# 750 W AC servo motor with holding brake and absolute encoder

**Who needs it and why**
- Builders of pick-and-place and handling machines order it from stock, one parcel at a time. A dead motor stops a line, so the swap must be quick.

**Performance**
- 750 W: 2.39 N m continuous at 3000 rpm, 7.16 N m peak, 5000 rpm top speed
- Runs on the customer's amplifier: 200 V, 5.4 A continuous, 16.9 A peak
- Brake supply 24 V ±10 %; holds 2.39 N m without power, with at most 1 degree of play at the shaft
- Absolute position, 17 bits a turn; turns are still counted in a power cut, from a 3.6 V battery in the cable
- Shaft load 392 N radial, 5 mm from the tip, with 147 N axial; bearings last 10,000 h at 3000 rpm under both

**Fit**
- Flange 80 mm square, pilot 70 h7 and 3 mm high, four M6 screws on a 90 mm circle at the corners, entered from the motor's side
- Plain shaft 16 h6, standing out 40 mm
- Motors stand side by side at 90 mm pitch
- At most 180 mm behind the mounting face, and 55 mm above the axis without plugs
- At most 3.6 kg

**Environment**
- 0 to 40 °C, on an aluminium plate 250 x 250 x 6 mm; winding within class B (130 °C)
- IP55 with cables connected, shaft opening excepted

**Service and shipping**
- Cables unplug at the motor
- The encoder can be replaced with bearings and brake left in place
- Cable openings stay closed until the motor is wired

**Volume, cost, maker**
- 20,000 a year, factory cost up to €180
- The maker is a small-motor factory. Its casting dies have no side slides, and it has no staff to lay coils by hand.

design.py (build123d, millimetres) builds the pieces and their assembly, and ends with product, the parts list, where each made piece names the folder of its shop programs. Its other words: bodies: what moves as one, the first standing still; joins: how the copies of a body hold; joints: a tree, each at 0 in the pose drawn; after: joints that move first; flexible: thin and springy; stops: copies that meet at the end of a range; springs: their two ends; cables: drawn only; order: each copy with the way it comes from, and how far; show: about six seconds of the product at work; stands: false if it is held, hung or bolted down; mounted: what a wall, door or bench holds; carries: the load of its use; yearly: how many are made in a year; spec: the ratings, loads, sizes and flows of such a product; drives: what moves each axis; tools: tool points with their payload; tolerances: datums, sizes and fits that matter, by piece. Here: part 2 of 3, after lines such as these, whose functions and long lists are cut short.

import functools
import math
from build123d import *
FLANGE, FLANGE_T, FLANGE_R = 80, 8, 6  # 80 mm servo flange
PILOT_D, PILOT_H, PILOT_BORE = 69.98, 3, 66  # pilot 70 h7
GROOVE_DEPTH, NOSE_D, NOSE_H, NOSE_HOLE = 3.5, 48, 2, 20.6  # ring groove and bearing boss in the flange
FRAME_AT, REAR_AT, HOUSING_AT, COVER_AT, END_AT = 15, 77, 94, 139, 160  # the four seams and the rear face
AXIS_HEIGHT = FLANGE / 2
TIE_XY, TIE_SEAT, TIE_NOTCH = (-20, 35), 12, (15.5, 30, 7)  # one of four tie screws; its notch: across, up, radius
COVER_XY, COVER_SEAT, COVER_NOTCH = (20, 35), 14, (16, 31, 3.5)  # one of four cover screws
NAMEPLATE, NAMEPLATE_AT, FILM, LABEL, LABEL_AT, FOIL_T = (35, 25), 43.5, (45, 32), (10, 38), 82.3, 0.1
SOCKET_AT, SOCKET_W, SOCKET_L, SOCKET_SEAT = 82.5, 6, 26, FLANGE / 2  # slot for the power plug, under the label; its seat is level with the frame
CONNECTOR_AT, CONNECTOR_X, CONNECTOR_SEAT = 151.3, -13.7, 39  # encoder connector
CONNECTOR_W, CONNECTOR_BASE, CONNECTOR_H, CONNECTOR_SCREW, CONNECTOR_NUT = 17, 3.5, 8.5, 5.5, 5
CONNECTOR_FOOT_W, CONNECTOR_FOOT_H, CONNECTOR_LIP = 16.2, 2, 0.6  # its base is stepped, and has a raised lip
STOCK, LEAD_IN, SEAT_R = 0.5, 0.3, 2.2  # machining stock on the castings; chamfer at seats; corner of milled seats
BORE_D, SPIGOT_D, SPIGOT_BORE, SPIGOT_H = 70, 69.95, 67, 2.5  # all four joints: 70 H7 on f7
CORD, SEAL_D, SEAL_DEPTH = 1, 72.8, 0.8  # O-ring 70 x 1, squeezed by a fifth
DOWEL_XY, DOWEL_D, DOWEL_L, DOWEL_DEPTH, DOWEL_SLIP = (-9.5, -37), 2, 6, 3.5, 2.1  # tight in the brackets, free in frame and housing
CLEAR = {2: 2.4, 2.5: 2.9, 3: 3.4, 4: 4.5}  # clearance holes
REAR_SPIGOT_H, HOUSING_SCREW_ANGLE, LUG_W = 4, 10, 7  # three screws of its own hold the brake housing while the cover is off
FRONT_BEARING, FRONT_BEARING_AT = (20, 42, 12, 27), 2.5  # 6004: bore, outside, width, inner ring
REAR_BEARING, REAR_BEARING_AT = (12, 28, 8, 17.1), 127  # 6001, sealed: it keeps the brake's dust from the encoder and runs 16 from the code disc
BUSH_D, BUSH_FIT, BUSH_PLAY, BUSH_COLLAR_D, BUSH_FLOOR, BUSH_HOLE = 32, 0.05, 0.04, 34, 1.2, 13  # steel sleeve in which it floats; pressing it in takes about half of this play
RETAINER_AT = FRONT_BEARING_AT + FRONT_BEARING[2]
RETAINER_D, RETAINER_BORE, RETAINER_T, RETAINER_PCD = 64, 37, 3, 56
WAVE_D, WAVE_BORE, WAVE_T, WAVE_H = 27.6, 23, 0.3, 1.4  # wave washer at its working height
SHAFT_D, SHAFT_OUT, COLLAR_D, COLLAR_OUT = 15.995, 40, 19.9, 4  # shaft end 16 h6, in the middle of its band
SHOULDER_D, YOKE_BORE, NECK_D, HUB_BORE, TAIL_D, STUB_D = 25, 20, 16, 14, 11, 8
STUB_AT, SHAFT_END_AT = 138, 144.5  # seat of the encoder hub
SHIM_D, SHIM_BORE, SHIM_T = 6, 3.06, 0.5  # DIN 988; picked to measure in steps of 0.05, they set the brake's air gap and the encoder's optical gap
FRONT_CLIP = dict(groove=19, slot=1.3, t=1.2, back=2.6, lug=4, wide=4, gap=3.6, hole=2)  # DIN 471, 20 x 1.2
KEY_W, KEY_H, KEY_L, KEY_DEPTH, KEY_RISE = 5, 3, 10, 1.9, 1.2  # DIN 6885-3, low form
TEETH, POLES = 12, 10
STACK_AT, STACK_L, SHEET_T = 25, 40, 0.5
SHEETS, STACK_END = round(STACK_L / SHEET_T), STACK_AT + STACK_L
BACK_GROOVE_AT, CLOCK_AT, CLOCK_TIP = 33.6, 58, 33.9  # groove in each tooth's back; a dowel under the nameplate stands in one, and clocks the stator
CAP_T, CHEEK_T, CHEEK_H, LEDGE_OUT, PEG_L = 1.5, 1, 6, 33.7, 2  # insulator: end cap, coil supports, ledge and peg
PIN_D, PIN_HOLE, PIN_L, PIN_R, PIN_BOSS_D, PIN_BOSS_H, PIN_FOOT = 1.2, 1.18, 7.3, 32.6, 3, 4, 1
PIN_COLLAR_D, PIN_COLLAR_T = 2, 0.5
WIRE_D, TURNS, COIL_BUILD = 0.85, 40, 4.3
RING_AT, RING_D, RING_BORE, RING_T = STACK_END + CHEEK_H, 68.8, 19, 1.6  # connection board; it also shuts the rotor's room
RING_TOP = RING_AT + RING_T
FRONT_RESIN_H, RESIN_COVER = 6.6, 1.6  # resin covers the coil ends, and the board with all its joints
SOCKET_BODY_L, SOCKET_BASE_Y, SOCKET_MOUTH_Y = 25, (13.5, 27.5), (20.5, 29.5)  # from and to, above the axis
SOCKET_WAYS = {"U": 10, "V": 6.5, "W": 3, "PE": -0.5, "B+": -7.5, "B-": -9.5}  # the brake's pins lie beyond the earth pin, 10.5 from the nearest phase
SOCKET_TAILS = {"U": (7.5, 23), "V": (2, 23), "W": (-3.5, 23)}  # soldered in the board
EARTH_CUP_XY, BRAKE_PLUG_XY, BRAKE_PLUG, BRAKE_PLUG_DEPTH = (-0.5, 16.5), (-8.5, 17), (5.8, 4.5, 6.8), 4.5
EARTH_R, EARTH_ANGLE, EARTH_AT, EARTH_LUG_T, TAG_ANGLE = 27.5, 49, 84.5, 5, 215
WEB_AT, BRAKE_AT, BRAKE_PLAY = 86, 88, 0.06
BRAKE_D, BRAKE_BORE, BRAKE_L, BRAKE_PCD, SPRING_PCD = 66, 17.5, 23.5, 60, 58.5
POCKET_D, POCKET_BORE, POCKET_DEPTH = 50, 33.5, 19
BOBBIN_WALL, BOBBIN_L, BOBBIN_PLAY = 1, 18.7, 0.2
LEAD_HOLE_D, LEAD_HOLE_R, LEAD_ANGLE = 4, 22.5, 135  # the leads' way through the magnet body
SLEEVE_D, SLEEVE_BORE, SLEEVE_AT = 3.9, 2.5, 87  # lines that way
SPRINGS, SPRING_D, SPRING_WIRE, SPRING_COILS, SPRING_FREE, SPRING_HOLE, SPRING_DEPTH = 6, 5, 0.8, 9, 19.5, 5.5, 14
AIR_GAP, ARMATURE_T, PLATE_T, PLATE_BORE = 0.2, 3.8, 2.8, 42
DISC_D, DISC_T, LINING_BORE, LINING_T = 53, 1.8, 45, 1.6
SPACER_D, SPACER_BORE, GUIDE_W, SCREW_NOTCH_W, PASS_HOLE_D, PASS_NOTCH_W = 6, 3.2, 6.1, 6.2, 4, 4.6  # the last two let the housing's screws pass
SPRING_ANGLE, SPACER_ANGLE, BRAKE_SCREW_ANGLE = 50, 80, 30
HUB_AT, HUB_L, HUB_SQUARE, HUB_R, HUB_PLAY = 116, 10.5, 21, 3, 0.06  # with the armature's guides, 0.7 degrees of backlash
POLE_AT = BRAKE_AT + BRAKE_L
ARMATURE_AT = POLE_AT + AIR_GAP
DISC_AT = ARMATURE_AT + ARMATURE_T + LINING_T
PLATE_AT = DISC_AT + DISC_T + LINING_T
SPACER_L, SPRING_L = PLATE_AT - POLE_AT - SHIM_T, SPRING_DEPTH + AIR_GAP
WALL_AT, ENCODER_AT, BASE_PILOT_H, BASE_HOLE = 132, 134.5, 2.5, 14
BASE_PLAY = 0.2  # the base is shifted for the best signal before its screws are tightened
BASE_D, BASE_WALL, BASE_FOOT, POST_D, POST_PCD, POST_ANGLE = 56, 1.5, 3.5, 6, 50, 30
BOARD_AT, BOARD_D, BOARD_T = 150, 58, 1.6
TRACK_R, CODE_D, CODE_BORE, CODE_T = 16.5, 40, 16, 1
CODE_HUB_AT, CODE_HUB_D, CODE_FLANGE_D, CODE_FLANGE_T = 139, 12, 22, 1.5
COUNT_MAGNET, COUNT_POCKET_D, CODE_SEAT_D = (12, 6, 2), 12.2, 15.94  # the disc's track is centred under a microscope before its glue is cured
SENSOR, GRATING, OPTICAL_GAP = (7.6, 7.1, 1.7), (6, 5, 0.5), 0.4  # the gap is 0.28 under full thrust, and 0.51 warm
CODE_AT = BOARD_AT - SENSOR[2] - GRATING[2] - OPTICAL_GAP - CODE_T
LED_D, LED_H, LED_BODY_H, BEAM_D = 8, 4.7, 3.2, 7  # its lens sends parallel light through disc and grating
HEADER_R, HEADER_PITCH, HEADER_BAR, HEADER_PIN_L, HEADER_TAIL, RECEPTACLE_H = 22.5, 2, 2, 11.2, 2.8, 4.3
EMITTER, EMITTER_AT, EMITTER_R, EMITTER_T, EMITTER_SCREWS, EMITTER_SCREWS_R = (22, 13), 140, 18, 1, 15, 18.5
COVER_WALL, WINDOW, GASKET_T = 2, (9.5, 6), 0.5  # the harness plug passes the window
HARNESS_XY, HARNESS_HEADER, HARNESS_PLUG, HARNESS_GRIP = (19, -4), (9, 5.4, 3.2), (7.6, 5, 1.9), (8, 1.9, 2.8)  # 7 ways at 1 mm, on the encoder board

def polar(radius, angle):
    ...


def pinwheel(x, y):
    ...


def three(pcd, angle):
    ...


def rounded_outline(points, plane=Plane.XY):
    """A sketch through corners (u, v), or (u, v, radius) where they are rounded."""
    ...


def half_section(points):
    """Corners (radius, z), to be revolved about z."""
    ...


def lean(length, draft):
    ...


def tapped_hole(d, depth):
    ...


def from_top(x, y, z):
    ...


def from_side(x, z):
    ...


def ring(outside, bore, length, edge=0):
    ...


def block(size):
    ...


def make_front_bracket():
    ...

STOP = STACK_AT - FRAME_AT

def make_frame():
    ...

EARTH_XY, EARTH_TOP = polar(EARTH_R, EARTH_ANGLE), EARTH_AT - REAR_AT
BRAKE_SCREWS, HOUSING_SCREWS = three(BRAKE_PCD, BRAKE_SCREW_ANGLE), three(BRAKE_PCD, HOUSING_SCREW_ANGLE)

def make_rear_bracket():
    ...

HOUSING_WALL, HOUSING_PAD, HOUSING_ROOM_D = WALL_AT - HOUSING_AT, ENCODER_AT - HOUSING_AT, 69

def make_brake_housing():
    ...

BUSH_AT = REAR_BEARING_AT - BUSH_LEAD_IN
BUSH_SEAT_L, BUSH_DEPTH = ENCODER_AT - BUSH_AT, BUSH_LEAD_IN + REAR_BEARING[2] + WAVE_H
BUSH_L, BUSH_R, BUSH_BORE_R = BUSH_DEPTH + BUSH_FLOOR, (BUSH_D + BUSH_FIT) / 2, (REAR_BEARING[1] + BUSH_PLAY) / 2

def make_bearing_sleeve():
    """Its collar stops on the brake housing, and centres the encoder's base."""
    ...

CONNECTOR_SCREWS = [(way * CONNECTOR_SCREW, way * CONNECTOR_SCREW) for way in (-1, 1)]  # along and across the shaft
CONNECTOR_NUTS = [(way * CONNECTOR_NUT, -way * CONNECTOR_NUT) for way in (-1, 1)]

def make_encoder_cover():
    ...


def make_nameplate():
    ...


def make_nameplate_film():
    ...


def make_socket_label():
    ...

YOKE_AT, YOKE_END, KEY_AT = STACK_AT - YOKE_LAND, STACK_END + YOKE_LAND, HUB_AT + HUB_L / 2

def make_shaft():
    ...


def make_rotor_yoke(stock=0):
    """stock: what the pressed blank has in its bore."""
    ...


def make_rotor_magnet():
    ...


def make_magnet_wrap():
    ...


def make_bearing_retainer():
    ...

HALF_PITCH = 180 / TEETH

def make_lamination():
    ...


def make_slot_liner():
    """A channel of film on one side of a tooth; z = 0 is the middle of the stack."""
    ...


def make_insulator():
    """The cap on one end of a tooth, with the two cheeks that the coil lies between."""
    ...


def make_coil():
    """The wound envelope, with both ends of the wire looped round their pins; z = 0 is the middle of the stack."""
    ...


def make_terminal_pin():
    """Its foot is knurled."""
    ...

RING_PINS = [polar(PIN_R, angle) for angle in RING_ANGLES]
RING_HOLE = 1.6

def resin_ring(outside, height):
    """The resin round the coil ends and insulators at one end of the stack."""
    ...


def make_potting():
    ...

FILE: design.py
def make_board_potting():
    """The same pour at the rear, where it also buries the board, its pins and the socket's foot."""
    with BuildPart() as resin:
        add(resin_ring(BORE_D, CHEEK_H))
        with Locations((0, 0, CHEEK_H)):
            add(ring(BORE_D, RING_D, RING_T))
        with Locations((0, 0, CHEEK_H + RING_T)):
            add(ring(BORE_D, RING_BORE, RESIN_COVER))
        with Locations((0, sum(SOCKET_BASE_Y) / 2, CHEEK_H + RING_T)):
            add(block((SOCKET_BODY_L, SOCKET_BASE_Y[1] - SOCKET_BASE_Y[0], RESIN_COVER)), mode=Mode.SUBTRACT)
        with Locations(*[(x, y, CHEEK_H + RING_T / 2) for x, y in (*RING_PINS, *SOCKET_TAILS.values())]):
            Cylinder(RING_HOLE / 2, 2 * (PIN_FOOT + PIN_L - CHEEK_H) - RING_T, mode=Mode.SUBTRACT)
    return resin.part


def make_connection_board():
    with BuildPart() as board:
        add(ring(RING_D, RING_BORE, RING_T))
        with Locations(*RING_PINS, *SOCKET_TAILS.values()):
            Hole(RING_HOLE / 2)
    return board.part


# ================================================================ brake
POCKET_FLOOR, PLATE_THREAD = BRAKE_L - POCKET_DEPTH, 5.5
SPRING_XY, LEAD_XY = [polar(SPRING_PCD / 2, SPRING_ANGLE + 360 / SPRINGS * k) for k in range(SPRINGS)], polar(LEAD_HOLE_R, LEAD_ANGLE)
BOBBIN_D, BOBBIN_BORE, BOBBIN_TAPER = POCKET_D - 1, POCKET_BORE + BOBBIN_PLAY, 0.15


def make_magnet_body():
    with BuildPart() as body:
        add(ring(BRAKE_D, BRAKE_BORE, BRAKE_L))
        chamfer(body.edges().filter_by(GeomType.CIRCLE).group_by(SortBy.RADIUS)[-1], LEAD_IN)
        with Locations((0, 0, POCKET_FLOOR)):
            add(ring(POCKET_D, POCKET_BORE, BRAKE_L), mode=Mode.SUBTRACT)
        with Locations(*[(x, y, BRAKE_L) for x, y in SPRING_XY]):
            Hole(SPRING_HOLE / 2, SPRING_DEPTH)
        with Locations(*[(x, y, BRAKE_L) for x, y in three(BRAKE_PCD, SPACER_ANGLE)]):
            add(tapped_hole(3, PLATE_THREAD), mode=Mode.SUBTRACT)
        with Locations(*BRAKE_SCREWS):
            Hole(CLEAR[3] / 2)
        with Locations(*HOUSING_SCREWS):
            Hole(PASS_HOLE_D / 2)
        with Locations(LEAD_XY):
            Hole(LEAD_HOLE_D / 2)
    return body.part


def winding_room(radius):
    """The room between the bobbin's flanges, out to a radius."""
    core, thin = BOBBIN_BORE / 2 + BOBBIN_WALL, BOBBIN_WALL - BOBBIN_TAPER
    thick = BOBBIN_WALL + BOBBIN_TAPER
    wall = thick + (thin - thick) * (radius - core) / (BOBBIN_D / 2 - core)
    return half_section([(core, thick, 0.5), (radius, wall), (radius, BOBBIN_L - wall), (core, BOBBIN_L - thick, 0.5)])


def make_brake_bobbin():
    with BuildPart() as bobbin:
        revolve(half_section([(BOBBIN_BORE / 2 + LEAD_IN, 0), (BOBBIN_D / 2, 0), (BOBBIN_D / 2, BOBBIN_L), (BOBBIN_BORE / 2, BOBBIN_L), (BOBBIN_BORE / 2 + lean(BOBBIN_L, 0.52), LEAD_IN)]), Axis.Z)
        revolve(winding_room(BOBBIN_D / 2 + 1), Axis.Z, mode=Mode.SUBTRACT)
        with BuildSketch():  # notch for the leads
            with Locations((0, LEAD_HOLE_R + 2)):
                Trapezoid(LEAD_HOLE_D + 0.5, 2 * LEAD_HOLE_D, 88, rotation=180)
        extrude(amount=2 * BOBBIN_WALL, mode=Mode.SUBTRACT)
    return bobbin.part


def make_brake_coil():
    with BuildPart() as coil:
        revolve(winding_room(BOBBIN_D / 2 - 0.2), Axis.Z)
    return coil.part


def make_lead_sleeve():
    return ring(SLEEVE_D, SLEEVE_BORE, BRAKE_AT + POCKET_FLOOR - SLEEVE_AT)


def make_brake_spring():
    return ring(SPRING_D, SPRING_D - 2 * SPRING_WIRE, SPRING_L)


def brake_plate_outline(bore, *guides):
    """A ring with sets of three round-ended notches (width, first angle) in its rim."""
    with BuildSketch() as plate:
        Circle(BRAKE_D / 2)
        for width, angle in ((SCREW_NOTCH_W, BRAKE_SCREW_ANGLE), (PASS_NOTCH_W, HOUSING_SCREW_ANGLE), *guides):
            with PolarLocations(BRAKE_PCD / 2 + 4, 3, angle):
                SlotCenterToCenter(8, width, mode=Mode.SUBTRACT)
        fillet([v for v in plate.vertices() if abs(Vector(v).length - BRAKE_D / 2) < 0.01 and abs(v.Y) > 0.01], 1)
        Circle(bore / 2, mode=Mode.SUBTRACT)
    return plate.sketch


def make_armature():
    with BuildPart() as armature:
        extrude(brake_plate_outline(BRAKE_BORE, (GUIDE_W, SPACER_ANGLE)), amount=ARMATURE_T, dir=(0, 0, 1))
    return armature.part


def make_brake_plate():
    with BuildPart() as plate:
        extrude(brake_plate_outline(PLATE_BORE), amount=PLATE_T, dir=(0, 0, 1))
        with Locations(*three(BRAKE_PCD, SPACER_ANGLE)):
            Hole(CLEAR[3] / 2)
    return plate.part


def make_brake_spacer():
    return ring(SPACER_D, SPACER_BORE, SPACER_L)


DISC_SQUARE, DISC_R = HUB_SQUARE + HUB_PLAY, HUB_R - 0.5


def make_brake_disc():
    with BuildPart() as disc:
        with BuildSketch():
            Circle(DISC_D / 2)
            RectangleRounded(DISC_SQUARE, DISC_SQUARE, DISC_R, rotation=45, mode=Mode.SUBTRACT)
        extrude(amount=DISC_T)
    return disc.part


def make_brake_lining(stock=0):
    """stock: what the pressed ring has on its rubbing face."""
    return ring(DISC_D, LINING_BORE, LINING_T + stock)


KEYWAY_W, KEYWAY_TOP = KEY_W + 0.02, HUB_BORE / 2 + KEY_RISE


def hub_outline(stock=0):
    with BuildSketch() as outline:
        RectangleRounded(HUB_SQUARE + 2 * stock, HUB_SQUARE + 2 * stock, HUB_R + 3.4 * stock, rotation=45)
    return outline.sketch


def hub_bore(stock=0):
    with BuildSketch() as hole:
        Circle(HUB_BORE / 2 - stock)
        Rectangle(KEYWAY_W - 2 * stock, KEYWAY_TOP - stock, align=(Align.CENTER, Align.MIN))
    return hole.sketch


def make_brake_hub(stock=0):
    """stock: what the pressed blank has on its flats, bore and keyway."""
    with BuildPart() as hub:
        extrude(hub_outline(stock), amount=HUB_L)
        chamfer(hub.edges().group_by(Axis.Z)[0], LEAD_IN + stock)
        extrude(hub_bore(stock), amount=HUB_L, mode=Mode.SUBTRACT)
        Cone(HUB_BORE / 2 + LEAD_IN, HUB_BORE / 2 - stock, LEAD_IN + stock, align=(Align.CENTER, Align.CENTER, Align.MIN), mode=Mode.SUBTRACT)
    return hub.part


# ================================================================ encoder
BASE_H, BASE_DRAFT, EMITTER_BOSS_R, EMITTER_PILOT = BOARD_AT - ENCODER_AT, 0.7, 2.4, 1.8
EMITTER_XY = [(side * EMITTER_SCREWS / 2, EMITTER_SCREWS_R) for side in (-1, 1)]
HEADER_XY = [(side * HEADER_PITCH / 2, HEADER_R) for side in (-1, 1)]
HEADER_HOLE, BOARD_HOLE, EMITTER_HOLE = 0.8, 2.7, 2.5


BASE_PILOT_R, BASE_PILOT_END, HEADER_SLOT = (BUSH_COLLAR_D + BASE_PLAY) / 2, BASE_FOOT - BASE_PILOT_H, (6, 3)


def make_encoder_base():
    floor, slope, pilot = BASE_FOOT + BASE_WALL, lean(BASE_H, BASE_DRAFT), BASE_PILOT_R
    with BuildPart() as base:
        revolve(half_section([(BASE_HOLE / 2, BASE_FOOT), (pilot, BASE_FOOT), (pilot, BASE_PILOT_END + LEAD_IN), (pilot + LEAD_IN, BASE_PILOT_END), (pilot + BASE_WALL - 0.1, BASE_PILOT_END), (pilot + BASE_WALL, BASE_FOOT, 0.5),
                              (BASE_D / 2 + slope, BASE_FOOT), (BASE_D / 2, BASE_H), (BASE_D / 2 - BASE_WALL + slope, BASE_H), (BASE_D / 2 - BASE_WALL, floor, 0.6), (BASE_HOLE / 2 + slope, floor)]), Axis.Z)
        with BuildSketch(Plane.XY.offset(BASE_FOOT)):  # three posts, joined to the wall
            with PolarLocations(POST_PCD / 2, 3, POST_ANGLE):
                Circle(POST_D / 2)
                Rectangle((BASE_D - POST_PCD - BASE_WALL) / 2, POST_D, align=(Align.MIN, Align.CENTER))
        extrude(amount=BASE_H - BASE_FOOT, taper=BASE_DRAFT)
        with Locations(*[(x, y, BASE_FOOT) for x, y in three(POST_PCD, POST_ANGLE)]):
            Cone(POST_D / 2 - 0.3, POST_D / 2 - 0.2, BASE_FOOT, align=(Align.CENTER, Align.CENTER, Align.MAX))  # small feet keep the motor's heat away
        with Locations(*three(POST_PCD, POST_ANGLE)):
            Cone(CLEAR[2.5] / 2, CLEAR[2.5] / 2 + slope, BASE_H, align=(Align.CENTER, Align.CENTER, Align.MIN), mode=Mode.SUBTRACT)
        with Locations(*[(x, y, BASE_PILOT_END) for x, y in EMITTER_XY]):
            Cone(EMITTER_BOSS_R - 0.1, EMITTER_BOSS_R, BASE_PILOT_H, align=(Align.CENTER, Align.CENTER, Align.MIN))
        with Locations(*[(x, y, floor) for x, y in EMITTER_XY]):
            Cone(EMITTER_BOSS_R, EMITTER_BOSS_R - 0.1, EMITTER_AT - ENCODER_AT - floor, align=(Align.CENTER, Align.CENTER, Align.MIN))
        with Locations(*EMITTER_XY):
            Hole(EMITTER_PILOT / 2)
        with BuildSketch(Plane.XY.offset(BASE_FOOT)):  # room for the pin header's tails
            with Locations((0, HEADER_R)):
                SlotOverall(*HEADER_SLOT)
        extrude(amount=BASE_WALL, mode=Mode.SUBTRACT)
    return base.part


CODE_HUB_L, CODE_SEAT, CODE_WEB = CODE_AT + COUNT_MAGNET[2] - CODE_HUB_AT, CODE_AT - CODE_HUB_AT, SHAFT_END_AT + SHIM_T - CODE_HUB_AT


def make_encoder_hub():
    bore, seat, pocket = STUB_D / 2, CODE_SEAT_D / 2, COUNT_POCKET_D / 2
    with BuildPart() as hub:
        revolve(half_section([(bore + LEAD_IN, 0), (CODE_HUB_D / 2 - LEAD_IN, 0), (CODE_HUB_D / 2, LEAD_IN), (CODE_HUB_D / 2, CODE_SEAT - CODE_FLANGE_T), (CODE_FLANGE_D / 2, CODE_SEAT - CODE_FLANGE_T), (CODE_FLANGE_D / 2, CODE_SEAT),
                              (seat, CODE_SEAT), (seat, CODE_HUB_L - LEAD_IN), (seat - LEAD_IN, CODE_HUB_L), (pocket, CODE_HUB_L), (pocket, CODE_SEAT), (CLEAR[3] / 2, CODE_SEAT), (CLEAR[3] / 2, CODE_WEB), (bore, CODE_WEB), (bore, LEAD_IN)]), Axis.Z)
    return hub.part


def make_code_disc():
    return ring(CODE_D, CODE_BORE, CODE_T, 0.2)


def make_count_magnet():
    return ring(*COUNT_MAGNET, 0.2)


def make_encoder_board():
    with BuildPart() as board:
        Cylinder(BOARD_D / 2, BOARD_T, align=(Align.CENTER, Align.CENTER, Align.MIN))
        with Locations(*three(POST_PCD, POST_ANGLE)):
            Hole(BOARD_HOLE / 2)
        with Locations(*HEADER_XY):
            Hole(HEADER_HOLE / 2)
    return board.part


def make_emitter_board():
    """Its origin is on the motor's axis."""
    with BuildPart() as board:
        with BuildSketch():
            with Locations((0, EMITTER_R)):
                RectangleRounded(*EMITTER, 3)
        extrude(amount=EMITTER_T)
        with Locations(*EMITTER_XY):
            Hole(EMITTER_HOLE / 2)
        with Locations(*HEADER_XY):
            Hole(HEADER_HOLE / 2)
    return board.part


def make_emitter_led():
    with BuildPart() as led:
        Cylinder(LED_D / 2, LED_BODY_H, align=(Align.CENTER, Align.CENTER, Align.MIN))
        with BuildSketch(Plane.XZ):  # lens
            with BuildLine():
                TangentArc((0, LED_H), (BEAM_D / 2, LED_BODY_H), tangent=(1, 0))
                Polyline((BEAM_D / 2, LED_BODY_H), (0, LED_BODY_H), (0, LED_H))
            make_face()
        revolve(axis=Axis.Z)
    return led.part


def make_photodiode_array():
    return block(SENSOR)


def make_grating():
    return block(GRATING)


def make_emitter_header():
    with BuildPart() as header:
        add(block((2 * HEADER_PITCH, HEADER_PITCH, HEADER_BAR)))
        with Locations(*[(x, 0, -HEADER_TAIL) for x, _ in HEADER_XY]):
            add(block((0.5, 0.5, HEADER_PIN_L)))
    return header.part


def make_emitter_receptacle():
    with BuildPart() as receptacle:
        add(block((2 * HEADER_PITCH, HEADER_PITCH, RECEPTACLE_H)))
        with Locations(*[(x, 0, -HEADER_TAIL) for x, _ in HEADER_XY]):
            add(block((0.5, 0.5, HEADER_TAIL)))
        with Locations(*[(x, 0, RECEPTACLE_H - 4) for x, _ in HEADER_XY]):
            add(block((0.75, 0.48, 4)), mode=Mode.SUBTRACT)  # forks that grip the pins
    return receptacle.part


def make_harness_plug(tight=0):
    """Its y points along the wires; the rib is its key."""
    width, length, height = HARNESS_PLUG
    with BuildPart() as plug:
        add(block((width - tight, length, height)))
        with Locations((width / 4, 0, height)):
            add(block((1, length, 0.25)))
        with Locations((0, (length - HARNESS_GRIP[1]) / 2, -0.3)):
            add(block(HARNESS_GRIP))
    return plug.part


PLUG_OFFSET = (0, 2.15, 0.35)  # of the plug, home in its header


def make_harness_header():
    with BuildPart() as header:
        add(block(HARNESS_HEADER))
        with Locations(PLUG_OFFSET):
            add(make_harness_plug(tight=0.04), mode=Mode.SUBTRACT)
    return header.part


# ================================================================ the two sockets
CONNECTOR_SPOTFACE, CONNECTOR_TAIL, CONNECTOR_SKIRT, GASKET_FITTED = 1, 3, 8, 0.4
CONNECTOR_PINS = [(1.25 * x, 1.25 * y) for y in (-1, 0, 1) for x in (1, 0, -1) if x or y]


def make_encoder_connector():
    """Its x runs along the shaft, its z up from the gasket."""
    with BuildPart() as connector:
        with BuildSketch():
            RectangleRounded(CONNECTOR_FOOT_W, CONNECTOR_FOOT_W, 2.1)
        extrude(amount=CONNECTOR_FOOT_H)
        with BuildSketch(Plane.XY.offset(CONNECTOR_FOOT_H)):
            RectangleRounded(CONNECTOR_W, CONNECTOR_W, 2.5)
        extrude(amount=CONNECTOR_BASE + CONNECTOR_LIP - CONNECTOR_FOOT_H)
        with BuildSketch(Plane.XY.offset(CONNECTOR_BASE)):  # the plug's seal lies inside the lip
            RectangleRounded(CONNECTOR_W - 2 * CONNECTOR_LIP, CONNECTOR_W - 2 * CONNECTOR_LIP, 2.5 - CONNECTOR_LIP)
        extrude(amount=CONNECTOR_LIP, mode=Mode.SUBTRACT)
        shroud = [(-2.8, -7.4, 0.8), (7.3, -7.4, 2), (7.3, 2.8, 0.8), (2.8, 2.8, 0.5), (2.8, 7.4, 0.8), (-7.3, 7.4, 2), (-7.3, 2.8, 2), (-2.8, 2.8, 0.5)]
        mouth = [(-1.9, -6.4, 0.4), (2.6, -6.4, 0.4), (2.6, -2.6, 0.4), (6.3, -2.6, 0.4), (6.3, 1.8, 0.4), (1.9, 1.8, 0.4), (1.9, 6.4, 0.4), (-1.9, 6.4, 0.4)]  # its side pocket keys the plug
        extrude(rounded_outline(shroud), amount=CONNECTOR_H, dir=(0, 0, 1))
        extrude(rounded_outline(mouth, Plane.XY.offset(CONNECTOR_BASE)), amount=CONNECTOR_H, dir=(0, 0, 1), mode=Mode.SUBTRACT)
        with BuildSketch():  # a skirt lines the cover's window and takes the harness
            RectangleRounded(WINDOW[0] - 0.3, WINDOW[1] - 0.3, SEAT_R)
        extrude(amount=-CONNECTOR_SKIRT)
        with BuildSketch(Plane.XY.offset(-CONNECTOR_TAIL)):
            RectangleRounded(WINDOW[0] - 1.5, WINDOW[1] - 1.5, 1.5)
        extrude(amount=-CONNECTOR_SKIRT, mode=Mode.SUBTRACT)
        with Locations(*[(x, y, CONNECTOR_BASE) for x, y in CONNECTOR_SCREWS]):
            CounterBoreHole(CLEAR[2] / 2, 2.2, CONNECTOR_SPOTFACE, CONNECTOR_BASE)
        add(make_encoder_contacts(), mode=Mode.SUBTRACT)
        with Locations(*[(x, y, CONNECTOR_H) for x, y in CONNECTOR_NUTS]):
            Hole(1.5, 4)
    return connector.part


def make_encoder_contacts():
    """Eight pins, the shield's blade, and the two threaded inserts for the plug."""
    with BuildPart() as contacts:
        with Locations(*[(x, y, -CONNECTOR_TAIL) for x, y in CONNECTOR_PINS]):
            add(block((0.5, 0.5, CONNECTOR_TAIL + CONNECTOR_H - 1.5)))
        with Locations(*[(x, y, 1) for x, y in CONNECTOR_PINS]):
            add(block((0.8, 0.8, 1)))  # shoulders, moulded in
        with Locations((0, 6.1, 1)):
            add([block((3, 0.3, CONNECTOR_H - 1.3)), block((4, 0.3, 1))])
        with Locations(*[(x, y, CONNECTOR_H - 4) for x, y in CONNECTOR_NUTS]):
            add([ring(3, 1.6, 4), ring(3.6, 1.6, 1)])
    return contacts.part


def make_connector_gasket():
    with BuildPart() as gasket:
        with BuildSketch():
            RectangleRounded(CONNECTOR_FOOT_W, CONNECTOR_FOOT_W, 2.1)
            RectangleRounded(*WINDOW, SEAT_R, mode=Mode.SUBTRACT)
            with Locations(*CONNECTOR_SCREWS):
                Circle(CLEAR[2] / 2, mode=Mode.SUBTRACT)
        extrude(amount=GASKET_T)
    return gasket.part


SOCKET_MIDDLE = SOCKET_AT - RING_TOP  # the socket's z = 0 is the board's face
SOCKET_BACK, CELL, CELL_DEPTH, EARTH_CUP_H = SOCKET_MIDDLE - SOCKET_W / 2, (2.6, 3.6), 6, 1
BRAKE_PINS = [(SOCKET_WAYS[way], BRAKE_PLUG_XY[1]) for way in ("B+", "B-")]
BRAKE_PLUG_SEAT, BRAKE_PIN = SOCKET_BACK - BRAKE_PLUG_DEPTH, (0.5, 0.5, 4.5)


def make_power_contacts():
    """Six pins for the plug; three tails for the board, a solder cup for the earth lead and two pins for the brake plug. The strips between them are moulded in."""
    with BuildPart() as contacts:
        for way, x in SOCKET_WAYS.items():
            with Locations(from_top(x, SOCKET_MOUTH_Y[1] - CELL_DEPTH - 2, SOCKET_MIDDLE)):
                Cylinder(0.4 if "B" in way else 0.6, CELL_DEPTH + (1.5 if way == "PE" else 0.5), align=(Align.CENTER, Align.CENTER, Align.MIN))  # the earth pin leads
                Cylinder(0.8, 1, align=(Align.CENTER, Align.CENTER, Align.MIN))
        with Locations(*SOCKET_TAILS.values()):
            Cylinder(PIN_D / 2, PIN_FOOT + PIN_L - CHEEK_H, align=(Align.CENTER, Align.CENTER, Align.MAX))
            Cylinder(PIN_COLLAR_D / 2, 1, align=(Align.CENTER, Align.CENTER, Align.MIN))
        with Locations((*EARTH_CUP_XY, SOCKET_BACK + EARTH_CUP_H)):
            Cylinder(0.8, 4, align=(Align.CENTER, Align.CENTER, Align.MAX))
        with Locations(*[(x, y, BRAKE_PLUG_SEAT - 1) for x, y in BRAKE_PINS]):
            add(block(BRAKE_PIN))
    return contacts.part


def brake_plug_body(tight=0):
    """The rib is its key."""
    width, depth, height = BRAKE_PLUG
    with BuildPart() as body:
        add(block((width - tight, depth, height)))
        with Locations((width / 4, -depth / 2)):
            add(block((1, 0.8, height)))
    return body.part


def make_brake_plug():
    with BuildPart() as plug:
        add(brake_plug_body())
        with Locations(*[(x - BRAKE_PLUG_XY[0], 0) for x, _ in BRAKE_PINS]):
            add(block(BRAKE_PIN), mode=Mode.SUBTRACT)
    return plug.part


def make_power_socket():
    """Each phase and the earth pin stand in a cell of their own; the brake's cell, set apart, keys the plug."""
    (base_in, base_out), (mouth_in, mouth_out), end = SOCKET_BASE_Y, SOCKET_MOUTH_Y, SOCKET_BACK + SOCKET_W
    with BuildPart() as socket:
        extrude(rounded_outline([(base_in, 0), (base_out, 0), (base_out, SOCKET_BACK), (mouth_out, SOCKET_BACK), (mouth_out, end), (mouth_in, end), (mouth_in, SOCKET_BACK), (base_in, SOCKET_BACK)], Plane.YZ),
                amount=SOCKET_BODY_L / 2, both=True)
        with BuildSketch(Plane(from_top(0, mouth_out, SOCKET_MIDDLE))):
            with Locations(*[(x, 0) for x in SOCKET_WAYS.values()]):
                Rectangle(*CELL)
        extrude(amount=-CELL_DEPTH, mode=Mode.SUBTRACT)
        chamfer([edge for cell in socket.faces().sort_by(Axis.Y)[-1].inner_wires() for edge in cell.edges()], LEAD_IN)
        with Locations((*BRAKE_PLUG_XY, BRAKE_PLUG_SEAT)):
            add(brake_plug_body(tight=0.04), mode=Mode.SUBTRACT)
        add(make_power_contacts(), mode=Mode.SUBTRACT)
    return socket.part


# ================================================================ standard parts
def ball_track(bearing, play=0):
    """The path of the balls, as a ring."""
    bore, outside, _, land = bearing
    pitch = (bore + outside) / 4
    with BuildPart() as track:
        Torus(pitch, pitch - land / 2 + 1 + play)
    return track.part


def make_inner_ring(bearing):
    bore, _, width, land = bearing
    with BuildPart() as part:
        add(ring(land, bore, width, LEAD_IN))
        with Locations((0, 0, width / 2)):
            add(ball_track(bearing, 0.01), mode=Mode.SUBTRACT)
    return part.part


def make_outer_ring(bearing):
    """With the balls and seals, as one piece."""
    _, outside, width, land = bearing
    seal, lip, rim = outside / 2 - 2.5, land / 2 + 0.3, outside / 2
    with BuildPart() as part:
        revolve(half_section([(lip, 0.3), (seal, 0.3), (seal, 0), (rim - LEAD_IN, 0), (rim, LEAD_IN), (rim, width - LEAD_IN), (rim - LEAD_IN, width), (seal, width), (seal, width - 0.3), (lip, width - 0.3)]), Axis.Z)
        with Locations((0, 0, width / 2)):
            add(ball_track(bearing))
    return part.part


def screw(d, length, head):
    """head: its outline, as corners (radius, z)."""
    tip = 0.12 * d
    with BuildPart() as part:
        revolve(half_section([(0, -length), (d / 2 - tip, -length), (d / 2, tip - length), (d / 2, 0), *head, (0, head[-1][1])]), Axis.Z)
    return part.part


def socket_screw(d, length, head, key):
    with BuildPart() as part:
        add(screw(d, length, head))
        with BuildSketch(Plane.XY.offset(head[-1][1])):
            RegularPolygon(key / 2, 6, major_radius=False)
        extrude(amount=-0.55 * head[-1][1], mode=Mode.SUBTRACT)
    return part.part


def make_cap_screw(d, length):  # ISO 4762
    r, key = {3: (2.75, 2.5), 4: (3.5, 3)}[d]
    return socket_screw(d, length, [(r, 0), (r, 0.9 * d), (0.9 * r, d)], key)


def make_button_screw(length):  # ISO 7380, M3
    return socket_screw(3, length, [(2.85, 0), (2.85, 0.25), (2.4, 0.95), (1.3, 1.65)], 2)


def make_pan_screw(d, length):  # ISO 7045; 2.2 is the tapping screw
    r, high = {2: (2, 1.6), 2.2: (2.1, 1.8), 2.5: (2.5, 2.1), 3: (2.8, 2.4)}[d]
    with BuildPart() as part:
        add(screw(d, length, [(r, 0), (r, 0.7 * high, 0.45 * high), (0.5 * r, high)]))
        with BuildSketch(Plane.XY.offset(high)):
            Rectangle(0.95 * d, 0.2 * d)
            Rectangle(0.2 * d, 0.95 * d)
        extrude(amount=-0.55 * high, mode=Mode.SUBTRACT)
    return part.part


def make_dowel():  # ISO 2338
    with BuildPart() as dowel:
        Cylinder(DOWEL_D / 2, DOWEL_L, align=(Align.CENTER, Align.CENTER, Align.MIN))
        chamfer(dowel.edges().filter_by(GeomType.CIRCLE), 0.2)
    return dowel.part


def make_o_ring():
    with BuildPart() as seal:
        Torus((BORE_D + CORD) / 2, CORD / 2)
    return seal.part


def make_wave_washer():
    wave, turns = (WAVE_H - WAVE_T) / 2, range(0, 360, 10)
    rims = [Edge.make_spline([(*polar(d / 2, a), wave + wave * math.cos(math.radians(3 * a))) for a in turns], periodic=True) for d in (WAVE_BORE, WAVE_D)]
    with BuildPart() as washer:
        extrude(Face.make_surface_from_curves(*rims), amount=WAVE_T, dir=(0, 0, 1))
    return washer.part


def make_circlip(groove, slot, t, back, lug, wide, gap, hole):  # DIN 471
    inner, across = groove / 2, (gap + wide) / 2
    down = math.sqrt((inner + lug - hole) ** 2 - across**2)
    with BuildPart() as clip:
        with BuildSketch() as flat:
            with Locations((0, 0.2 * back)):
                Circle(inner + 0.8 * back)
            with Locations((-across, -0.6 * inner), (across, -0.6 * inner)):
                Rectangle(wide, inner + lug, align=(Align.CENTER, Align.MAX))
            Circle(inner + lug, mode=Mode.INTERSECT)
            Circle(inner, mode=Mode.SUBTRACT)
            Rectangle(gap, inner + 2 * lug, align=(Align.CENTER, Align.MAX), mode=Mode.SUBTRACT)
            fillet(flat.vertices(), 0.15 * back)
            with Locations((-across, -down), (across, -down)):
                Circle(hole / 2, mode=Mode.SUBTRACT)
        extrude(amount=t)
    return clip.part


def make_key():  # DIN 6885-3
    with BuildPart() as key:
        with BuildSketch():
            SlotOverall(KEY_L, KEY_W)
        extrude(amount=KEY_H)
        chamfer(key.edges().group_by(Axis.Z)[0] + key.edges().group_by(Axis.Z)[-1], 0.2)
    return key.part


def make_shim():  # DIN 988
    return ring(SHIM_D, SHIM_BORE, SHIM_T)


TAG_T, TAG_EYE, LOCK_WASHER_T = 0.3, 10.5, 0.5


def make_lock_washer():  # DIN 137, M3
    return ring(7, 3.2, LOCK_WASHER_T)


def make_earth_tag():
    with BuildPart() as tag:
        with BuildSketch():
            Circle(2.75)
            with Locations((TAG_EYE / 2, 0)):
                SlotCenterToCenter(TAG_EYE, 3)
            Circle(1.6, mode=Mode.SUBTRACT)
            with Locations((TAG_EYE, 0)):
                Circle(0.7, mode=Mode.SUBTRACT)
        extrude(amount=TAG_T)
    return tag.part


# ================================================================ assembly
MOTOR = Location(Plane((0, 0, AXIS_HEIGHT), (0, 1, 0), (1, 0, 0)))  # the pieces' z lies along the product's x


def at(station, x=0, y=0, turn=0, flip=False):
    """A place on the motor; flip turns the piece to face the shaft end."""
    return MOTOR * Location((x, y, station), (0, 0, turn)) * Location((0, 0, 0), (0, 180 * flip, 0))


def point(x, y, station):
    return [station, x, AXIS_HEIGHT + y]


TOOTH_ANGLES = [2 * HALF_PITCH * k for k in range(TEETH)]
BOARD_TOP = BOARD_AT + BOARD_T
SEALS_AT = [FRAME_AT + SEAL_DEPTH / 2, REAR_AT - SEAL_DEPTH / 2, HOUSING_AT + SEAL_DEPTH / 2, COVER_AT + SEAL_DEPTH / 2]
CONNECTOR_FOOT = CONNECTOR_SEAT + GASKET_FITTED

if __name__ == "__main__":
    lamination, liner, insulator, coil, terminal_pin, magnet = make_lamination(), make_slot_liner(), make_insulator(), make_coil(), make_terminal_pin(), make_rotor_magnet()
    spring, spacer, shim, lining, o_ring, dowel = make_brake_spring(), make_brake_spacer(), make_shim(), make_brake_lining(), make_o_ring(), make_dowel()
    tie_screw, cover_screw, housing_screw, brake_screw, plate_screw = make_cap_screw(4, 80), make_cap_screw(4, 65), make_cap_screw(3, 55), make_cap_screw(3, 30), make_cap_screw(3, 16)
    retainer_screw, board_screw, emitter_screw, connector_screw = make_pan_screw(3, 14), make_pan_screw(2.5, 25), make_pan_screw(2.2, 6), make_pan_screw(2, 6)
    connector = Location(point(CONNECTOR_X, CONNECTOR_FOOT, CONNECTOR_AT))
    assembly = Compound(children=[
        at(0) * make_front_bracket(),  # Front bracket-1
        at(FRAME_AT) * make_frame(),  # Frame-1
        at(REAR_AT) * make_rear_bracket(),  # Rear bracket-1
        at(HOUSING_AT) * make_brake_housing(),  # Brake housing-1
        at(COVER_AT) * make_encoder_cover(),  # Encoder cover-1
        *[at(station) * o_ring for station in SEALS_AT],  # O-ring
        *[at(station - DOWEL_L / 2, *DOWEL_XY) * dowel for station in (FRAME_AT, REAR_AT, HOUSING_AT)],  # Dowel
        MOTOR * from_side(-CLOCK_TIP, CLOCK_AT) * dowel,  # Stator dowel-1
        *[at(REAR_AT + TIE_SEAT, x, y) * tie_screw for x, y in pinwheel(*TIE_XY)],  # Tie screw
        *[at(ENCODER_AT, x, y) * housing_screw for x, y in HOUSING_SCREWS],  # Housing screw
        *[at(COVER_AT + COVER_SEAT, x, y) * cover_screw for x, y in pinwheel(*COVER_XY)],  # Cover screw
        Location(point(-FLANGE / 2, 0, NAMEPLATE_AT), (90, 0, 0)) * make_nameplate(),  # Nameplate-1
        Location(point(-FLANGE / 2 - FOIL_T, 0, NAMEPLATE_AT), (90, 0, 0)) * make_nameplate_film(),  # Nameplate film-1
        Location(point(0, SOCKET_SEAT, LABEL_AT)) * make_socket_label(),  # Socket label-1
        at(0) * make_shaft(),  # Shaft-1

        at(YOKE_AT) * make_rotor_yoke(),  # Rotor yoke-1
        *[at(STACK_AT, turn=360 / POLES * k) * magnet for k in range(POLES)],  # Rotor magnet
        at(STACK_AT) * make_magnet_wrap(),  # Magnet wrap-1
        at(FRONT_BEARING_AT) * make_inner_ring(FRONT_BEARING),  # Front inner ring-1
        at(FRONT_BEARING_AT) * make_outer_ring(FRONT_BEARING),  # Front outer ring-1
        at(FRONT_BEARING_AT - FRONT_CLIP["t"]) * make_circlip(**FRONT_CLIP),  # Bearing circlip-1
        at(RETAINER_AT) * make_bearing_retainer(),  # Bearing retainer-1
        *[at(GROOVE_DEPTH, x, y, flip=True) * retainer_screw for x, y in three(RETAINER_PCD, 90)],  # Retainer screw
        at(REAR_BEARING_AT) * make_inner_ring(REAR_BEARING),  # Rear inner ring-1
        at(REAR_BEARING_AT) * make_outer_ring(REAR_BEARING),  # Rear outer ring-1
        at(REAR_BEARING_AT + REAR_BEARING[2]) * make_wave_washer(),  # Wave washer-1
        at(BUSH_AT) * make_bearing_sleeve(),  # Bearing sleeve-1
        *[at(STACK_AT + SHEET_T * k, turn=angle) * lamination for angle in TOOTH_ANGLES for k in range(SHEETS)],  # Lamination
        *[at(STACK_AT + STACK_L / 2, turn=angle, flip=other_side) * liner for angle in TOOTH_ANGLES for other_side in (False, True)],  # Slot liner
        *[at(station, turn=angle, flip=station == STACK_AT) * insulator for angle in TOOTH_ANGLES for station in (STACK_AT, STACK_END)],  # Insulator
        *[at(STACK_AT + STACK_L / 2, turn=angle) * coil for angle in TOOTH_ANGLES],  # Coil
        *[at(STACK_END + PIN_FOOT, x, y) * terminal_pin for x, y in RING_PINS],  # Terminal pin
        at(STACK_AT, flip=True) * make_potting(),  # Potting-1
        at(STACK_END) * make_board_potting(),  # Board potting-1
        at(RING_AT) * make_connection_board(),  # Connection board-1
        at(RING_TOP) * make_power_socket(),  # Power socket-1
        at(RING_TOP) * make_power_contacts(),  # Power contacts-1
        at(RING_TOP + BRAKE_PLUG_SEAT, *BRAKE_PLUG_XY) * make_brake_plug(),  # Brake plug-1
        at(EARTH_AT, *EARTH_XY, TAG_ANGLE) * make_earth_tag(),  # Earth tag-1
        at(EARTH_AT + TAG_T, *EARTH_XY) * make_lock_washer(),  # Lock washer-1
        at(EARTH_AT + TAG_T + LOCK_WASHER_T, *EARTH_XY) * make_pan_screw(3, 6),  # Earth screw-1
        at(BRAKE_AT) * make_magnet_body(),  # Magnet body-1
        at(BRAKE_AT + POCKET_FLOOR, turn=LEAD_ANGLE - 90) * make_brake_bobbin(),  # Brake bobbin-1
        at(BRAKE_AT + POCKET_FLOOR) * make_brake_coil(),  # Brake coil-1
        at(SLEEVE_AT, *LEAD_XY) * make_lead_sleeve(),  # Lead sleeve-1
        *[at(POLE_AT - SPRING_DEPTH, x, y) * spring for x, y in SPRING_XY],  # Brake spring
        *[at(POLE_AT, x, y) * spacer for x, y in three(BRAKE_PCD, SPACER_ANGLE)],  # Brake spacer
        *[at(PLATE_AT - SHIM_T, x, y) * shim for x, y in three(BRAKE_PCD, SPACER_ANGLE)],  # Brake shim
        at(ARMATURE_AT) * make_armature(),  # Armature-1
        at(DISC_AT) * make_brake_disc(),  # Brake disc-1
        *[at(station, flip=station == DISC_AT) * lining for station in (DISC_AT, DISC_AT + DISC_T)],  # Brake lining
        at(PLATE_AT) * make_brake_plate(),  # Brake plate-1
        *[at(PLATE_AT + PLATE_T, x, y) * plate_screw for x, y in three(BRAKE_PCD, SPACER_ANGLE)],  # Plate screw
        *[at(POLE_AT, x, y) * brake_screw for x, y in BRAKE_SCREWS],  # Brake screw
        MOTOR * from_top(0, HUB_BORE / 2 - KEY_DEPTH, KEY_AT) * Rotation(0, 0, 90) * make_key(),  # Key-1
        at(HUB_AT) * make_brake_hub(),  # Brake hub-1
        at(ENCODER_AT) * make_encoder_base(),  # Encoder base-1
        at(EMITTER_AT) * make_emitter_board(),  # Emitter board-1
        at(EMITTER_AT + EMITTER_T, 0, TRACK_R) * make_emitter_led(),  # Emitter LED-1
        at(EMITTER_AT + EMITTER_T, 0, HEADER_R) * make_emitter_header(),  # Emitter header-1
        *[at(EMITTER_AT + EMITTER_T, x, y) * emitter_screw for x, y in EMITTER_XY],  # Emitter screw
        at(SHAFT_END_AT) * shim,  # Encoder shim-1
        at(CODE_HUB_AT) * make_encoder_hub(),  # Encoder hub-1
        at(CODE_AT) * make_code_disc(),  # Code disc-1
        at(CODE_AT) * make_count_magnet(),  # Count magnet-1
        at(CODE_AT) * make_button_screw(8),  # Hub screw-1
        at(BOARD_AT) * make_encoder_board(),  # Encoder board-1
        at(BOARD_AT, 0, TRACK_R, flip=True) * make_photodiode_array(),  # Photodiode array-1
        at(BOARD_AT - SENSOR[2], 0, TRACK_R, flip=True) * make_grating(),  # Grating-1
        at(BOARD_AT, 0, HEADER_R, flip=True) * make_emitter_receptacle(),  # Emitter receptacle-1
        at(BOARD_TOP, *HARNESS_XY) * make_harness_header(),  # Harness header-1
        at(BOARD_TOP, *HARNESS_XY) * Location(PLUG_OFFSET) * make_harness_plug(),  # Harness plug-1
        *[at(BOARD_TOP, x, y) * board_screw for x, y in three(POST_PCD, POST_ANGLE)],  # Board screw
        connector * make_encoder_connector(),  # Encoder connector-1
        connector * make_encoder_contacts(),  # Encoder contacts-1
        connector * Location((0, 0, -GASKET_T)) * make_connector_gasket(),  # Connector gasket-1
        *[connector * Location((x, y, CONNECTOR_BASE - CONNECTOR_SPOTFACE)) * connector_screw for x, y in CONNECTOR_SCREWS],  # Connector screw
    ])


# ================================================================ product
REARWARD, FORWARD, UP, NAMEPLATE_SIDE = [1, 0, 0], [-1, 0, 0], [0, 0, 1], [0, -1, 0]
BLACK = "#1d1d22 paint"
RESIN = {"bought": "two-part epoxy potting resin, class F", "material": "epoxy resin", "finish": "clear"}
ENCODER_CONNECTOR = "encoder receptacle with gasket, 8 pins and shield, 30 V 1 A, IP65"
POWER_SOCKET = "motor power socket for a board, right angle, 6 ways, with a header for the brake, 250 V 8 A, 20 A peak, 125 C"


def copies(name, count):
    return [f"{name}-{k + 1}" for k in range(count)]


def made(name, material, finish, **more):
    return {name: {"folder": name.lower().replace(" ", "_"), "material": material, "finish": finish, **more}}


def put(names, way=None, travel=0, **more):
    return {"put": [names] if isinstance(names, str) else names, **({"from": way, "travel": travel} if way else {}), **more}


def band(d, z, size):
    """A diameter that is held closer than its process usually gives, by a point on its skin."""
    return {"at": [0, d / 2, z], "size": size}


def stack(tooth):
    return copies("Lamination", TEETH * SHEETS)[tooth * SHEETS:(tooth + 1) * SHEETS]


def tooth_joins(t):
    sheets, pins = stack(t), [f"Terminal pin-{2 * t + k}" for k in (1, 2)]
    front, rear, coil = f"Insulator-{2 * t + 1}", f"Insulator-{2 * t + 2}", f"Coil-{t + 1}"
    return [
        *[[a, b, "glue"] for a, b in zip(sheets, sheets[1:])],  # the strip's bonding varnish
        *[[coil, under, "linked"] for under in (front, rear, f"Slot liner-{2 * t + 1}", f"Slot liner-{2 * t + 2}")],
        [front, "Potting-1", "glue"], [rear, "Board potting-1", "glue"], [sheets[0], "Potting-1", "glue"], [sheets[-1], "Board potting-1", "glue"],
        *[join for pin in pins for join in ([pin, rear, "press"], [pin, coil, "solder"], [pin, "Connection board-1", "solder"])]]


def tooth_group(t):
    first, *others = stack(t)
    return {"group": f"tooth {t + 1}", "steps": [
        put(first), *[put(sheet, REARWARD, 2) for sheet in others],
        put(f"Insulator-{2 * t + 1}", FORWARD, 5), put(f"Insulator-{2 * t + 2}", REARWARD, 5),
        *[put(f"Slot liner-{2 * t + k}", [0, *polar(side, TOOTH_ANGLES[t])], 10) for k, side in ((1, 1), (2, -1))],
        put([f"Terminal pin-{2 * t + k}" for k in (1, 2)], REARWARD, 7), put(f"Coil-{t + 1}", in_place="wound")]}


def lead(d, colour, start, *way, end):
    """A wire by way of places (x, y, station); start and end are a place and its heading."""
    places = [start[0], *way, end[0]]
    legs = [Vector(*b) - Vector(*a) for a, b in zip(places, places[1:])]
    headings = [start[1], *[(a / a.dot(a) + b / b.dot(b)).normalized() for a, b in zip(legs, legs[1:])], end[1]]  # along the circle through three places
    return {"d": d, "finish": f"{colour} plastic", "through": [["frame", point(*place), [dz, dx, dy]] for place, (dx, dy, dz) in zip(places, headings)]}


def bow(foot, radius, heading, angles):
    """Places on an arc that rises from foot toward the rear, and bends over toward heading."""
    return [tuple(Vector(*foot) + Vector(*polar(radius - back, heading), up)) for back, up in (polar(radius, angle) for angle in angles)]


def earth_lead():
    cup, eye = (*EARTH_CUP_XY, RING_TOP + SOCKET_BACK + EARTH_CUP_H), tuple(Vector(*EARTH_XY, EARTH_AT + 1) + Vector(*polar(TAG_EYE, TAG_ANGLE)))
    return lead(1.5, "green", (cup, (0, 0, 1)), *bow(cup, eye[2] - cup[2], -10, (35, 70)), end=(eye, (*polar(1, -10), 0)))


BRAKE_LOOP = [(-18.5, 13, 80), (-23.5, 5, 77.5), (-23.5, -4.5, 77.5), (-18.5, -7.5, 77.5), (-14.5, -3, 77.5), (-13.5, 6, 79.5)]  # slack, so that the plug goes in while the brake is held off


def brake_lead(side, pin, colour):
    sleeved = [(LEAD_XY[0] + 0.6 * side, LEAD_XY[1], station) for station in (BRAKE_AT + POCKET_FLOOR + BOBBIN_WALL, SLEEVE_AT + 1, SLEEVE_AT)]
    start, *places = sleeved + [(x + 0.6 * side, y, station + 0.6 * side) for x, y, station in BRAKE_LOOP]
    plug = (*pin, RING_TOP + BRAKE_PLUG_SEAT + BRAKE_PLUG[2])
    return lead(1, colour, (start, (0, 0, -1)), *places, *bow(plug, 3.8, 245, (125, 80, 40)), end=(plug, (0, 0, -1)))


HARNESS_AT, HARNESS_LOOP = 156, [(17, 9, 125), (10, 13, 180), (2, 6, 260), (0, -8, 255), (-10, -16, 180), (-20, -7, 100), (-19, 8, 80), (-15, 20, 75)]  # x, y, heading; long enough to lay the cover aside


def harness_core(k, colour):
    """One of seven, which lie side by side from the plug to the connector's pins."""
    side, (along, across) = k - 3, CONNECTOR_PINS[k]
    start = HARNESS_XY[0] + side, HARNESS_XY[1] + PLUG_OFFSET[1] + HARNESS_PLUG[1] / 2, BOARD_TOP + PLUG_OFFSET[2] + HARNESS_PLUG[2] / 2
    loop = [tuple(Vector(x, y, HARNESS_AT) + Vector(*polar(side, heading - 90))) for x, y, heading in HARNESS_LOOP]
    mouth, bend, pin = ((CONNECTOR_X + across, CONNECTOR_FOOT - depth, CONNECTOR_AT + along) for depth in (CONNECTOR_SKIRT + 1, CONNECTOR_SKIRT - 1, CONNECTOR_TAIL))
    return lead(0.8, colour, (start, (0, 1, 0)), *loop, mouth, bend, end=(pin, (0, 1, 0)))


LOCKED_SCREWS = [("Tie screw", 4, "Front bracket-1"), ("Cover screw", 4, "Rear bracket-1"), ("Retainer screw", 3, "Bearing retainer-1"), ("Brake screw", 3, "Rear bracket-1"),
                 ("Housing screw", 3, "Rear bracket-1"), ("Plate screw", 3, "Magnet body-1"), ("Hub screw", 1, "Shaft-1"), ("Board screw", 3, "Brake housing-1")]

product = {
    "name": "AC servo motor, 750 W, with holding brake and absolute encoder",
    "yearly": 20000,
    "pieces": {
        **made("Front bracket", "aluminium A380", BLACK),
        **made("Frame", "aluminium 6063-T6", BLACK),
        **made("Rear bracket", "aluminium A380", BLACK),
        **made("Brake housing", "aluminium A380", BLACK),
        **made("Encoder cover", "aluminium A380", BLACK),
        **made("Nameplate", "PET", "white plastic"),
        **made("Nameplate film", "PET", "clear"),
        **made("Socket label", "PET", "white plastic"),
        **made("Shaft", "steel C45", "bright steel"),
        **made("Rotor yoke", "sintered steel", "grey steel"),
        **made("Bearing retainer", "steel C45", "zinc steel"),
        **made("Lamination", "electrical steel M400-50A", "grey steel"),
        **made("Insulator", "PPS-GF40", "#d9cfb0 plastic"),
        **made("Terminal pin", "brass C260", "tinned"),
        **made("Connection board", "FR4", "green plastic"),
        **made("Magnet body", "mild steel S235", "zinc steel"),
        **made("Brake bobbin", "PBT-GF30 V0", "#d9cfb0 plastic"),
        **made("Brake spring", "spring steel", "bright steel"),
        **made("Brake spacer", "free-cutting steel 11SMnPb30", "bright steel"),
        **made("Armature", "steel DC01", "blackened steel"),
        **made("Brake disc", "stainless steel 430", "stainless steel"),
        **made("Brake lining", "bakelite", "#6b4a2b plastic"),  # a filled phenolic friction compound, ordered with a static friction of 0.35 or more
        **made("Brake plate", "steel DC01", "blackened steel"),
        **made("Brake hub", "sintered steel", "grey steel"),
        **made("Encoder base", "PPS-GF40", "black plastic"),
        **made("Encoder hub", "aluminium 6061-T6", "aluminium"),
        **made("Encoder board", "FR4", "green plastic"),
        **made("Emitter board", "FR4", "green plastic"),
        **made("Slot liner", "PET", "white plastic"),
        **made("Bearing sleeve", "steel C45", "bright steel"),
        "Coil": {"bought": f"enamelled copper wire {WIRE_D} mm, class F, wound as a coil of {TURNS} turns, 5.4 A", "material": "copper", "finish": "copper", "grams": 21.9},
        "Brake coil": {"bought": "enamelled copper wire 0.25 mm, wound as a coil of 1300 turns, 24 V 9.5 W", "material": "copper", "finish": "copper", "grams": 76},
        "Potting": {**RESIN, "grams": 13},  # these two are one pour, which also runs through the slots
        "Board potting": {**RESIN, "grams": 20},
        "Rotor magnet": {"bought": "neodymium arc magnet N48SH, 40 x 10 x 3, nickel plated", "material": "neodymium magnet", "finish": "nickel", "grams": 8},
        "Magnet wrap": {"bought": "aramid cord band, wound wet with epoxy", "material": "aramid fabric", "finish": "#d8c070 plastic", "grams": 1.3},
        "Front inner ring": {"bought": "BEARING 6004"},
        "Front outer ring": {"bought": "BEARING 6004"},
        "Rear inner ring": {"bought": "BEARING 6001"},
        "Rear outer ring": {"bought": "BEARING 6001"},
        "Wave washer": {"bought": "wave spring washer for bearing 6001, 27.6 x 23 x 0.3, 40 N", "material": "spring steel", "finish": "bright steel", "grams": 0.431, "flexible": True},
        "Bearing circlip": {"bought": "shaft circlip DIN 471 20 x 1.2, groove 19 x 1.3", "material": "spring steel", "finish": "blackened spring steel", "grams": 1.308},
        "Key": {"bought": "parallel key DIN 6885-3, low form, 5 x 3 x 10, steel C45", "material": "steel C45", "finish": "bright steel", "grams": 1.04},
        **dict.fromkeys(("Brake shim", "Encoder shim"), {"bought": "shim ring 3 x 6 x 0.5, steel, DIN 988", "material": "steel strip, cold rolled", "finish": "bright steel", "grams": 0.083}),
        "Lock washer": {"bought": "DIN137 M3"},
        "Lead sleeve": {"bought": "silicone sleeving 2.5 x 3.9, class H, cut to length", "material": "silicone", "finish": "white rubber", "grams": 0.05},
        "O-ring": {"bought": "ORING 70x1", "material": "rubber NBR"},
        **dict.fromkeys(("Dowel", "Stator dowel"), {"bought": "ISO2338 2x6"}),
        "Tie screw": {"bought": "ISO4762 M4x80", "finish": "blackened steel"},
        "Cover screw": {"bought": "ISO4762 M4x65", "finish": "blackened steel"},
        "Housing screw": {"bought": "ISO4762 M3x55"},
        "Brake screw": {"bought": "ISO4762 M3x30"},
        "Plate screw": {"bought": "ISO4762 M3x16"},
        "Retainer screw": {"bought": "ISO7045 M3x14", "finish": "blackened steel"},
        "Earth screw": {"bought": "ISO7045 M3x6"},
        "Board screw": {"bought": "ISO7045 M2.5x25"},
        "Connector screw": {"bought": "ISO7045 M2x6", "finish": "blackened steel"},
        "Hub screw": {"bought": "ISO7380 M3x8", "finish": "stainless steel"},
        "Emitter screw": {"bought": "TAPPING 2.2x6"},
        "Earth tag": {"bought": "solder tag M3, straight", "material": "brass, tinned", "finish": "tinned", "grams": 0.105},
        "Power socket": {"bought": POWER_SOCKET, "material": "PBT-GF30 V0", "finish": "black plastic", "grams": 5.2},
        "Power contacts": {"bought": POWER_SOCKET, "material": "brass", "finish": "gold", "grams": 0.8},
        "Brake plug": {"bought": "crimp plug, 2 ways at 2 mm, keyed, 2 A, 125 C", "material": "brass and PBT", "finish": "white plastic", "grams": 0.2},
        "Encoder connector": {"bought": ENCODER_CONNECTOR, "material": "PBT-GF30 V0", "finish": "#26262b plastic", "grams": 2},
        "Encoder contacts": {"bought": ENCODER_CONNECTOR, "material": "brass", "finish": "gold", "grams": 0.6},
        "Connector gasket": {"bought": ENCODER_CONNECTOR, "material": "rubber NBR", "finish": "black rubber", "grams": 0.15},
        "Code disc": {"bought": "chrome-on-glass absolute code disc 40 x 16 x 1, 17 bit", "material": "glass", "finish": "clear", "grams": 2.6},
        "Grating": {"bought": "chrome-on-glass reticle for the code disc, 6 x 5 x 0.5", "material": "glass", "finish": "clear", "grams": 0.04},
        "Photodiode array": {"bought": "optical encoder chip with photodiode array and interpolator, 5 V 20 mA, 125 C", "material": "epoxy and glass", "finish": "black plastic", "grams": 0.2},
        "Emitter LED": {"bought": "infrared LED with collimating lens for encoders, 850 nm, beam 7 mm, 1.5 V 20 mA, 125 C", "material": "epoxy and glass", "finish": "clear", "grams": 0.3},
        "Count magnet": {"bought": "ring magnet 12 x 6 x 2, magnetised across, neodymium", "material": "neodymium magnet", "finish": "nickel", "grams": 1.27},
        "Emitter header": {"bought": "pin header 1x2, 2 mm pitch, straight, pins 11.2 long", "material": "brass and PBT", "finish": "black plastic", "grams": 0.06},
        "Emitter receptacle": {"bought": "pin header, female 1x2, 2 mm pitch, 4.3 mm high", "material": "brass and PBT", "finish": "black plastic", "grams": 0.05},
        "Harness header": {"bought": "Molex Pico-Clasp header 202396-0707, 7 ways, side entry, 1 A, 105 C", "material": "brass and PA6", "finish": "#efe8d5 plastic", "grams": 0.12},
        "Harness plug": {"bought": "Molex Pico-Clasp plug, 7 ways, keyed, 1 A, 105 C", "material": "brass and PBT", "finish": "white plastic", "grams": 0.08},
    },
    "tolerances": {
        "Shaft": {"features": [band(SHAFT_D, -SHAFT_OUT / 2, [-0.006, 0.005])]},  # 16 h6
        "Front bracket": {"features": [band(PILOT_D, -PILOT_H / 2, [-0.01, 0.02])]},  # 70 h7
        # Stator and sleeve stay tight in the warm aluminium, and the rear bearing stays free in the cold sleeve.
        "Frame": {"features": [band(BORE_D, STOP + STACK_L / 2, "JS6")]},
        "Brake housing": {"features": [band(BUSH_D, HOUSING_WALL, "JS6")]},
        "Bearing sleeve": {"features": [band(2 * BUSH_R, BUSH_SEAT_L / 2, "js6"), band(2 * BUSH_BORE_R, BUSH_DEPTH / 2, "JS6")]},
    },
    "bodies": {
        "frame": ["Front bracket-1"],
        "rotor": ["Shaft-1", "Rotor yoke-1", *copies("Rotor magnet", POLES), "Magnet wrap-1", "Front inner ring-1", "Rear inner ring-1", "Bearing circlip-1", "Key-1", "Brake hub-1",
                  "Brake disc-1", *copies("Brake lining", 2), "Encoder shim-1", "Encoder hub-1", "Code disc-1", "Count magnet-1", "Hub screw-1"],
        "armature": ["Armature-1"],
    },
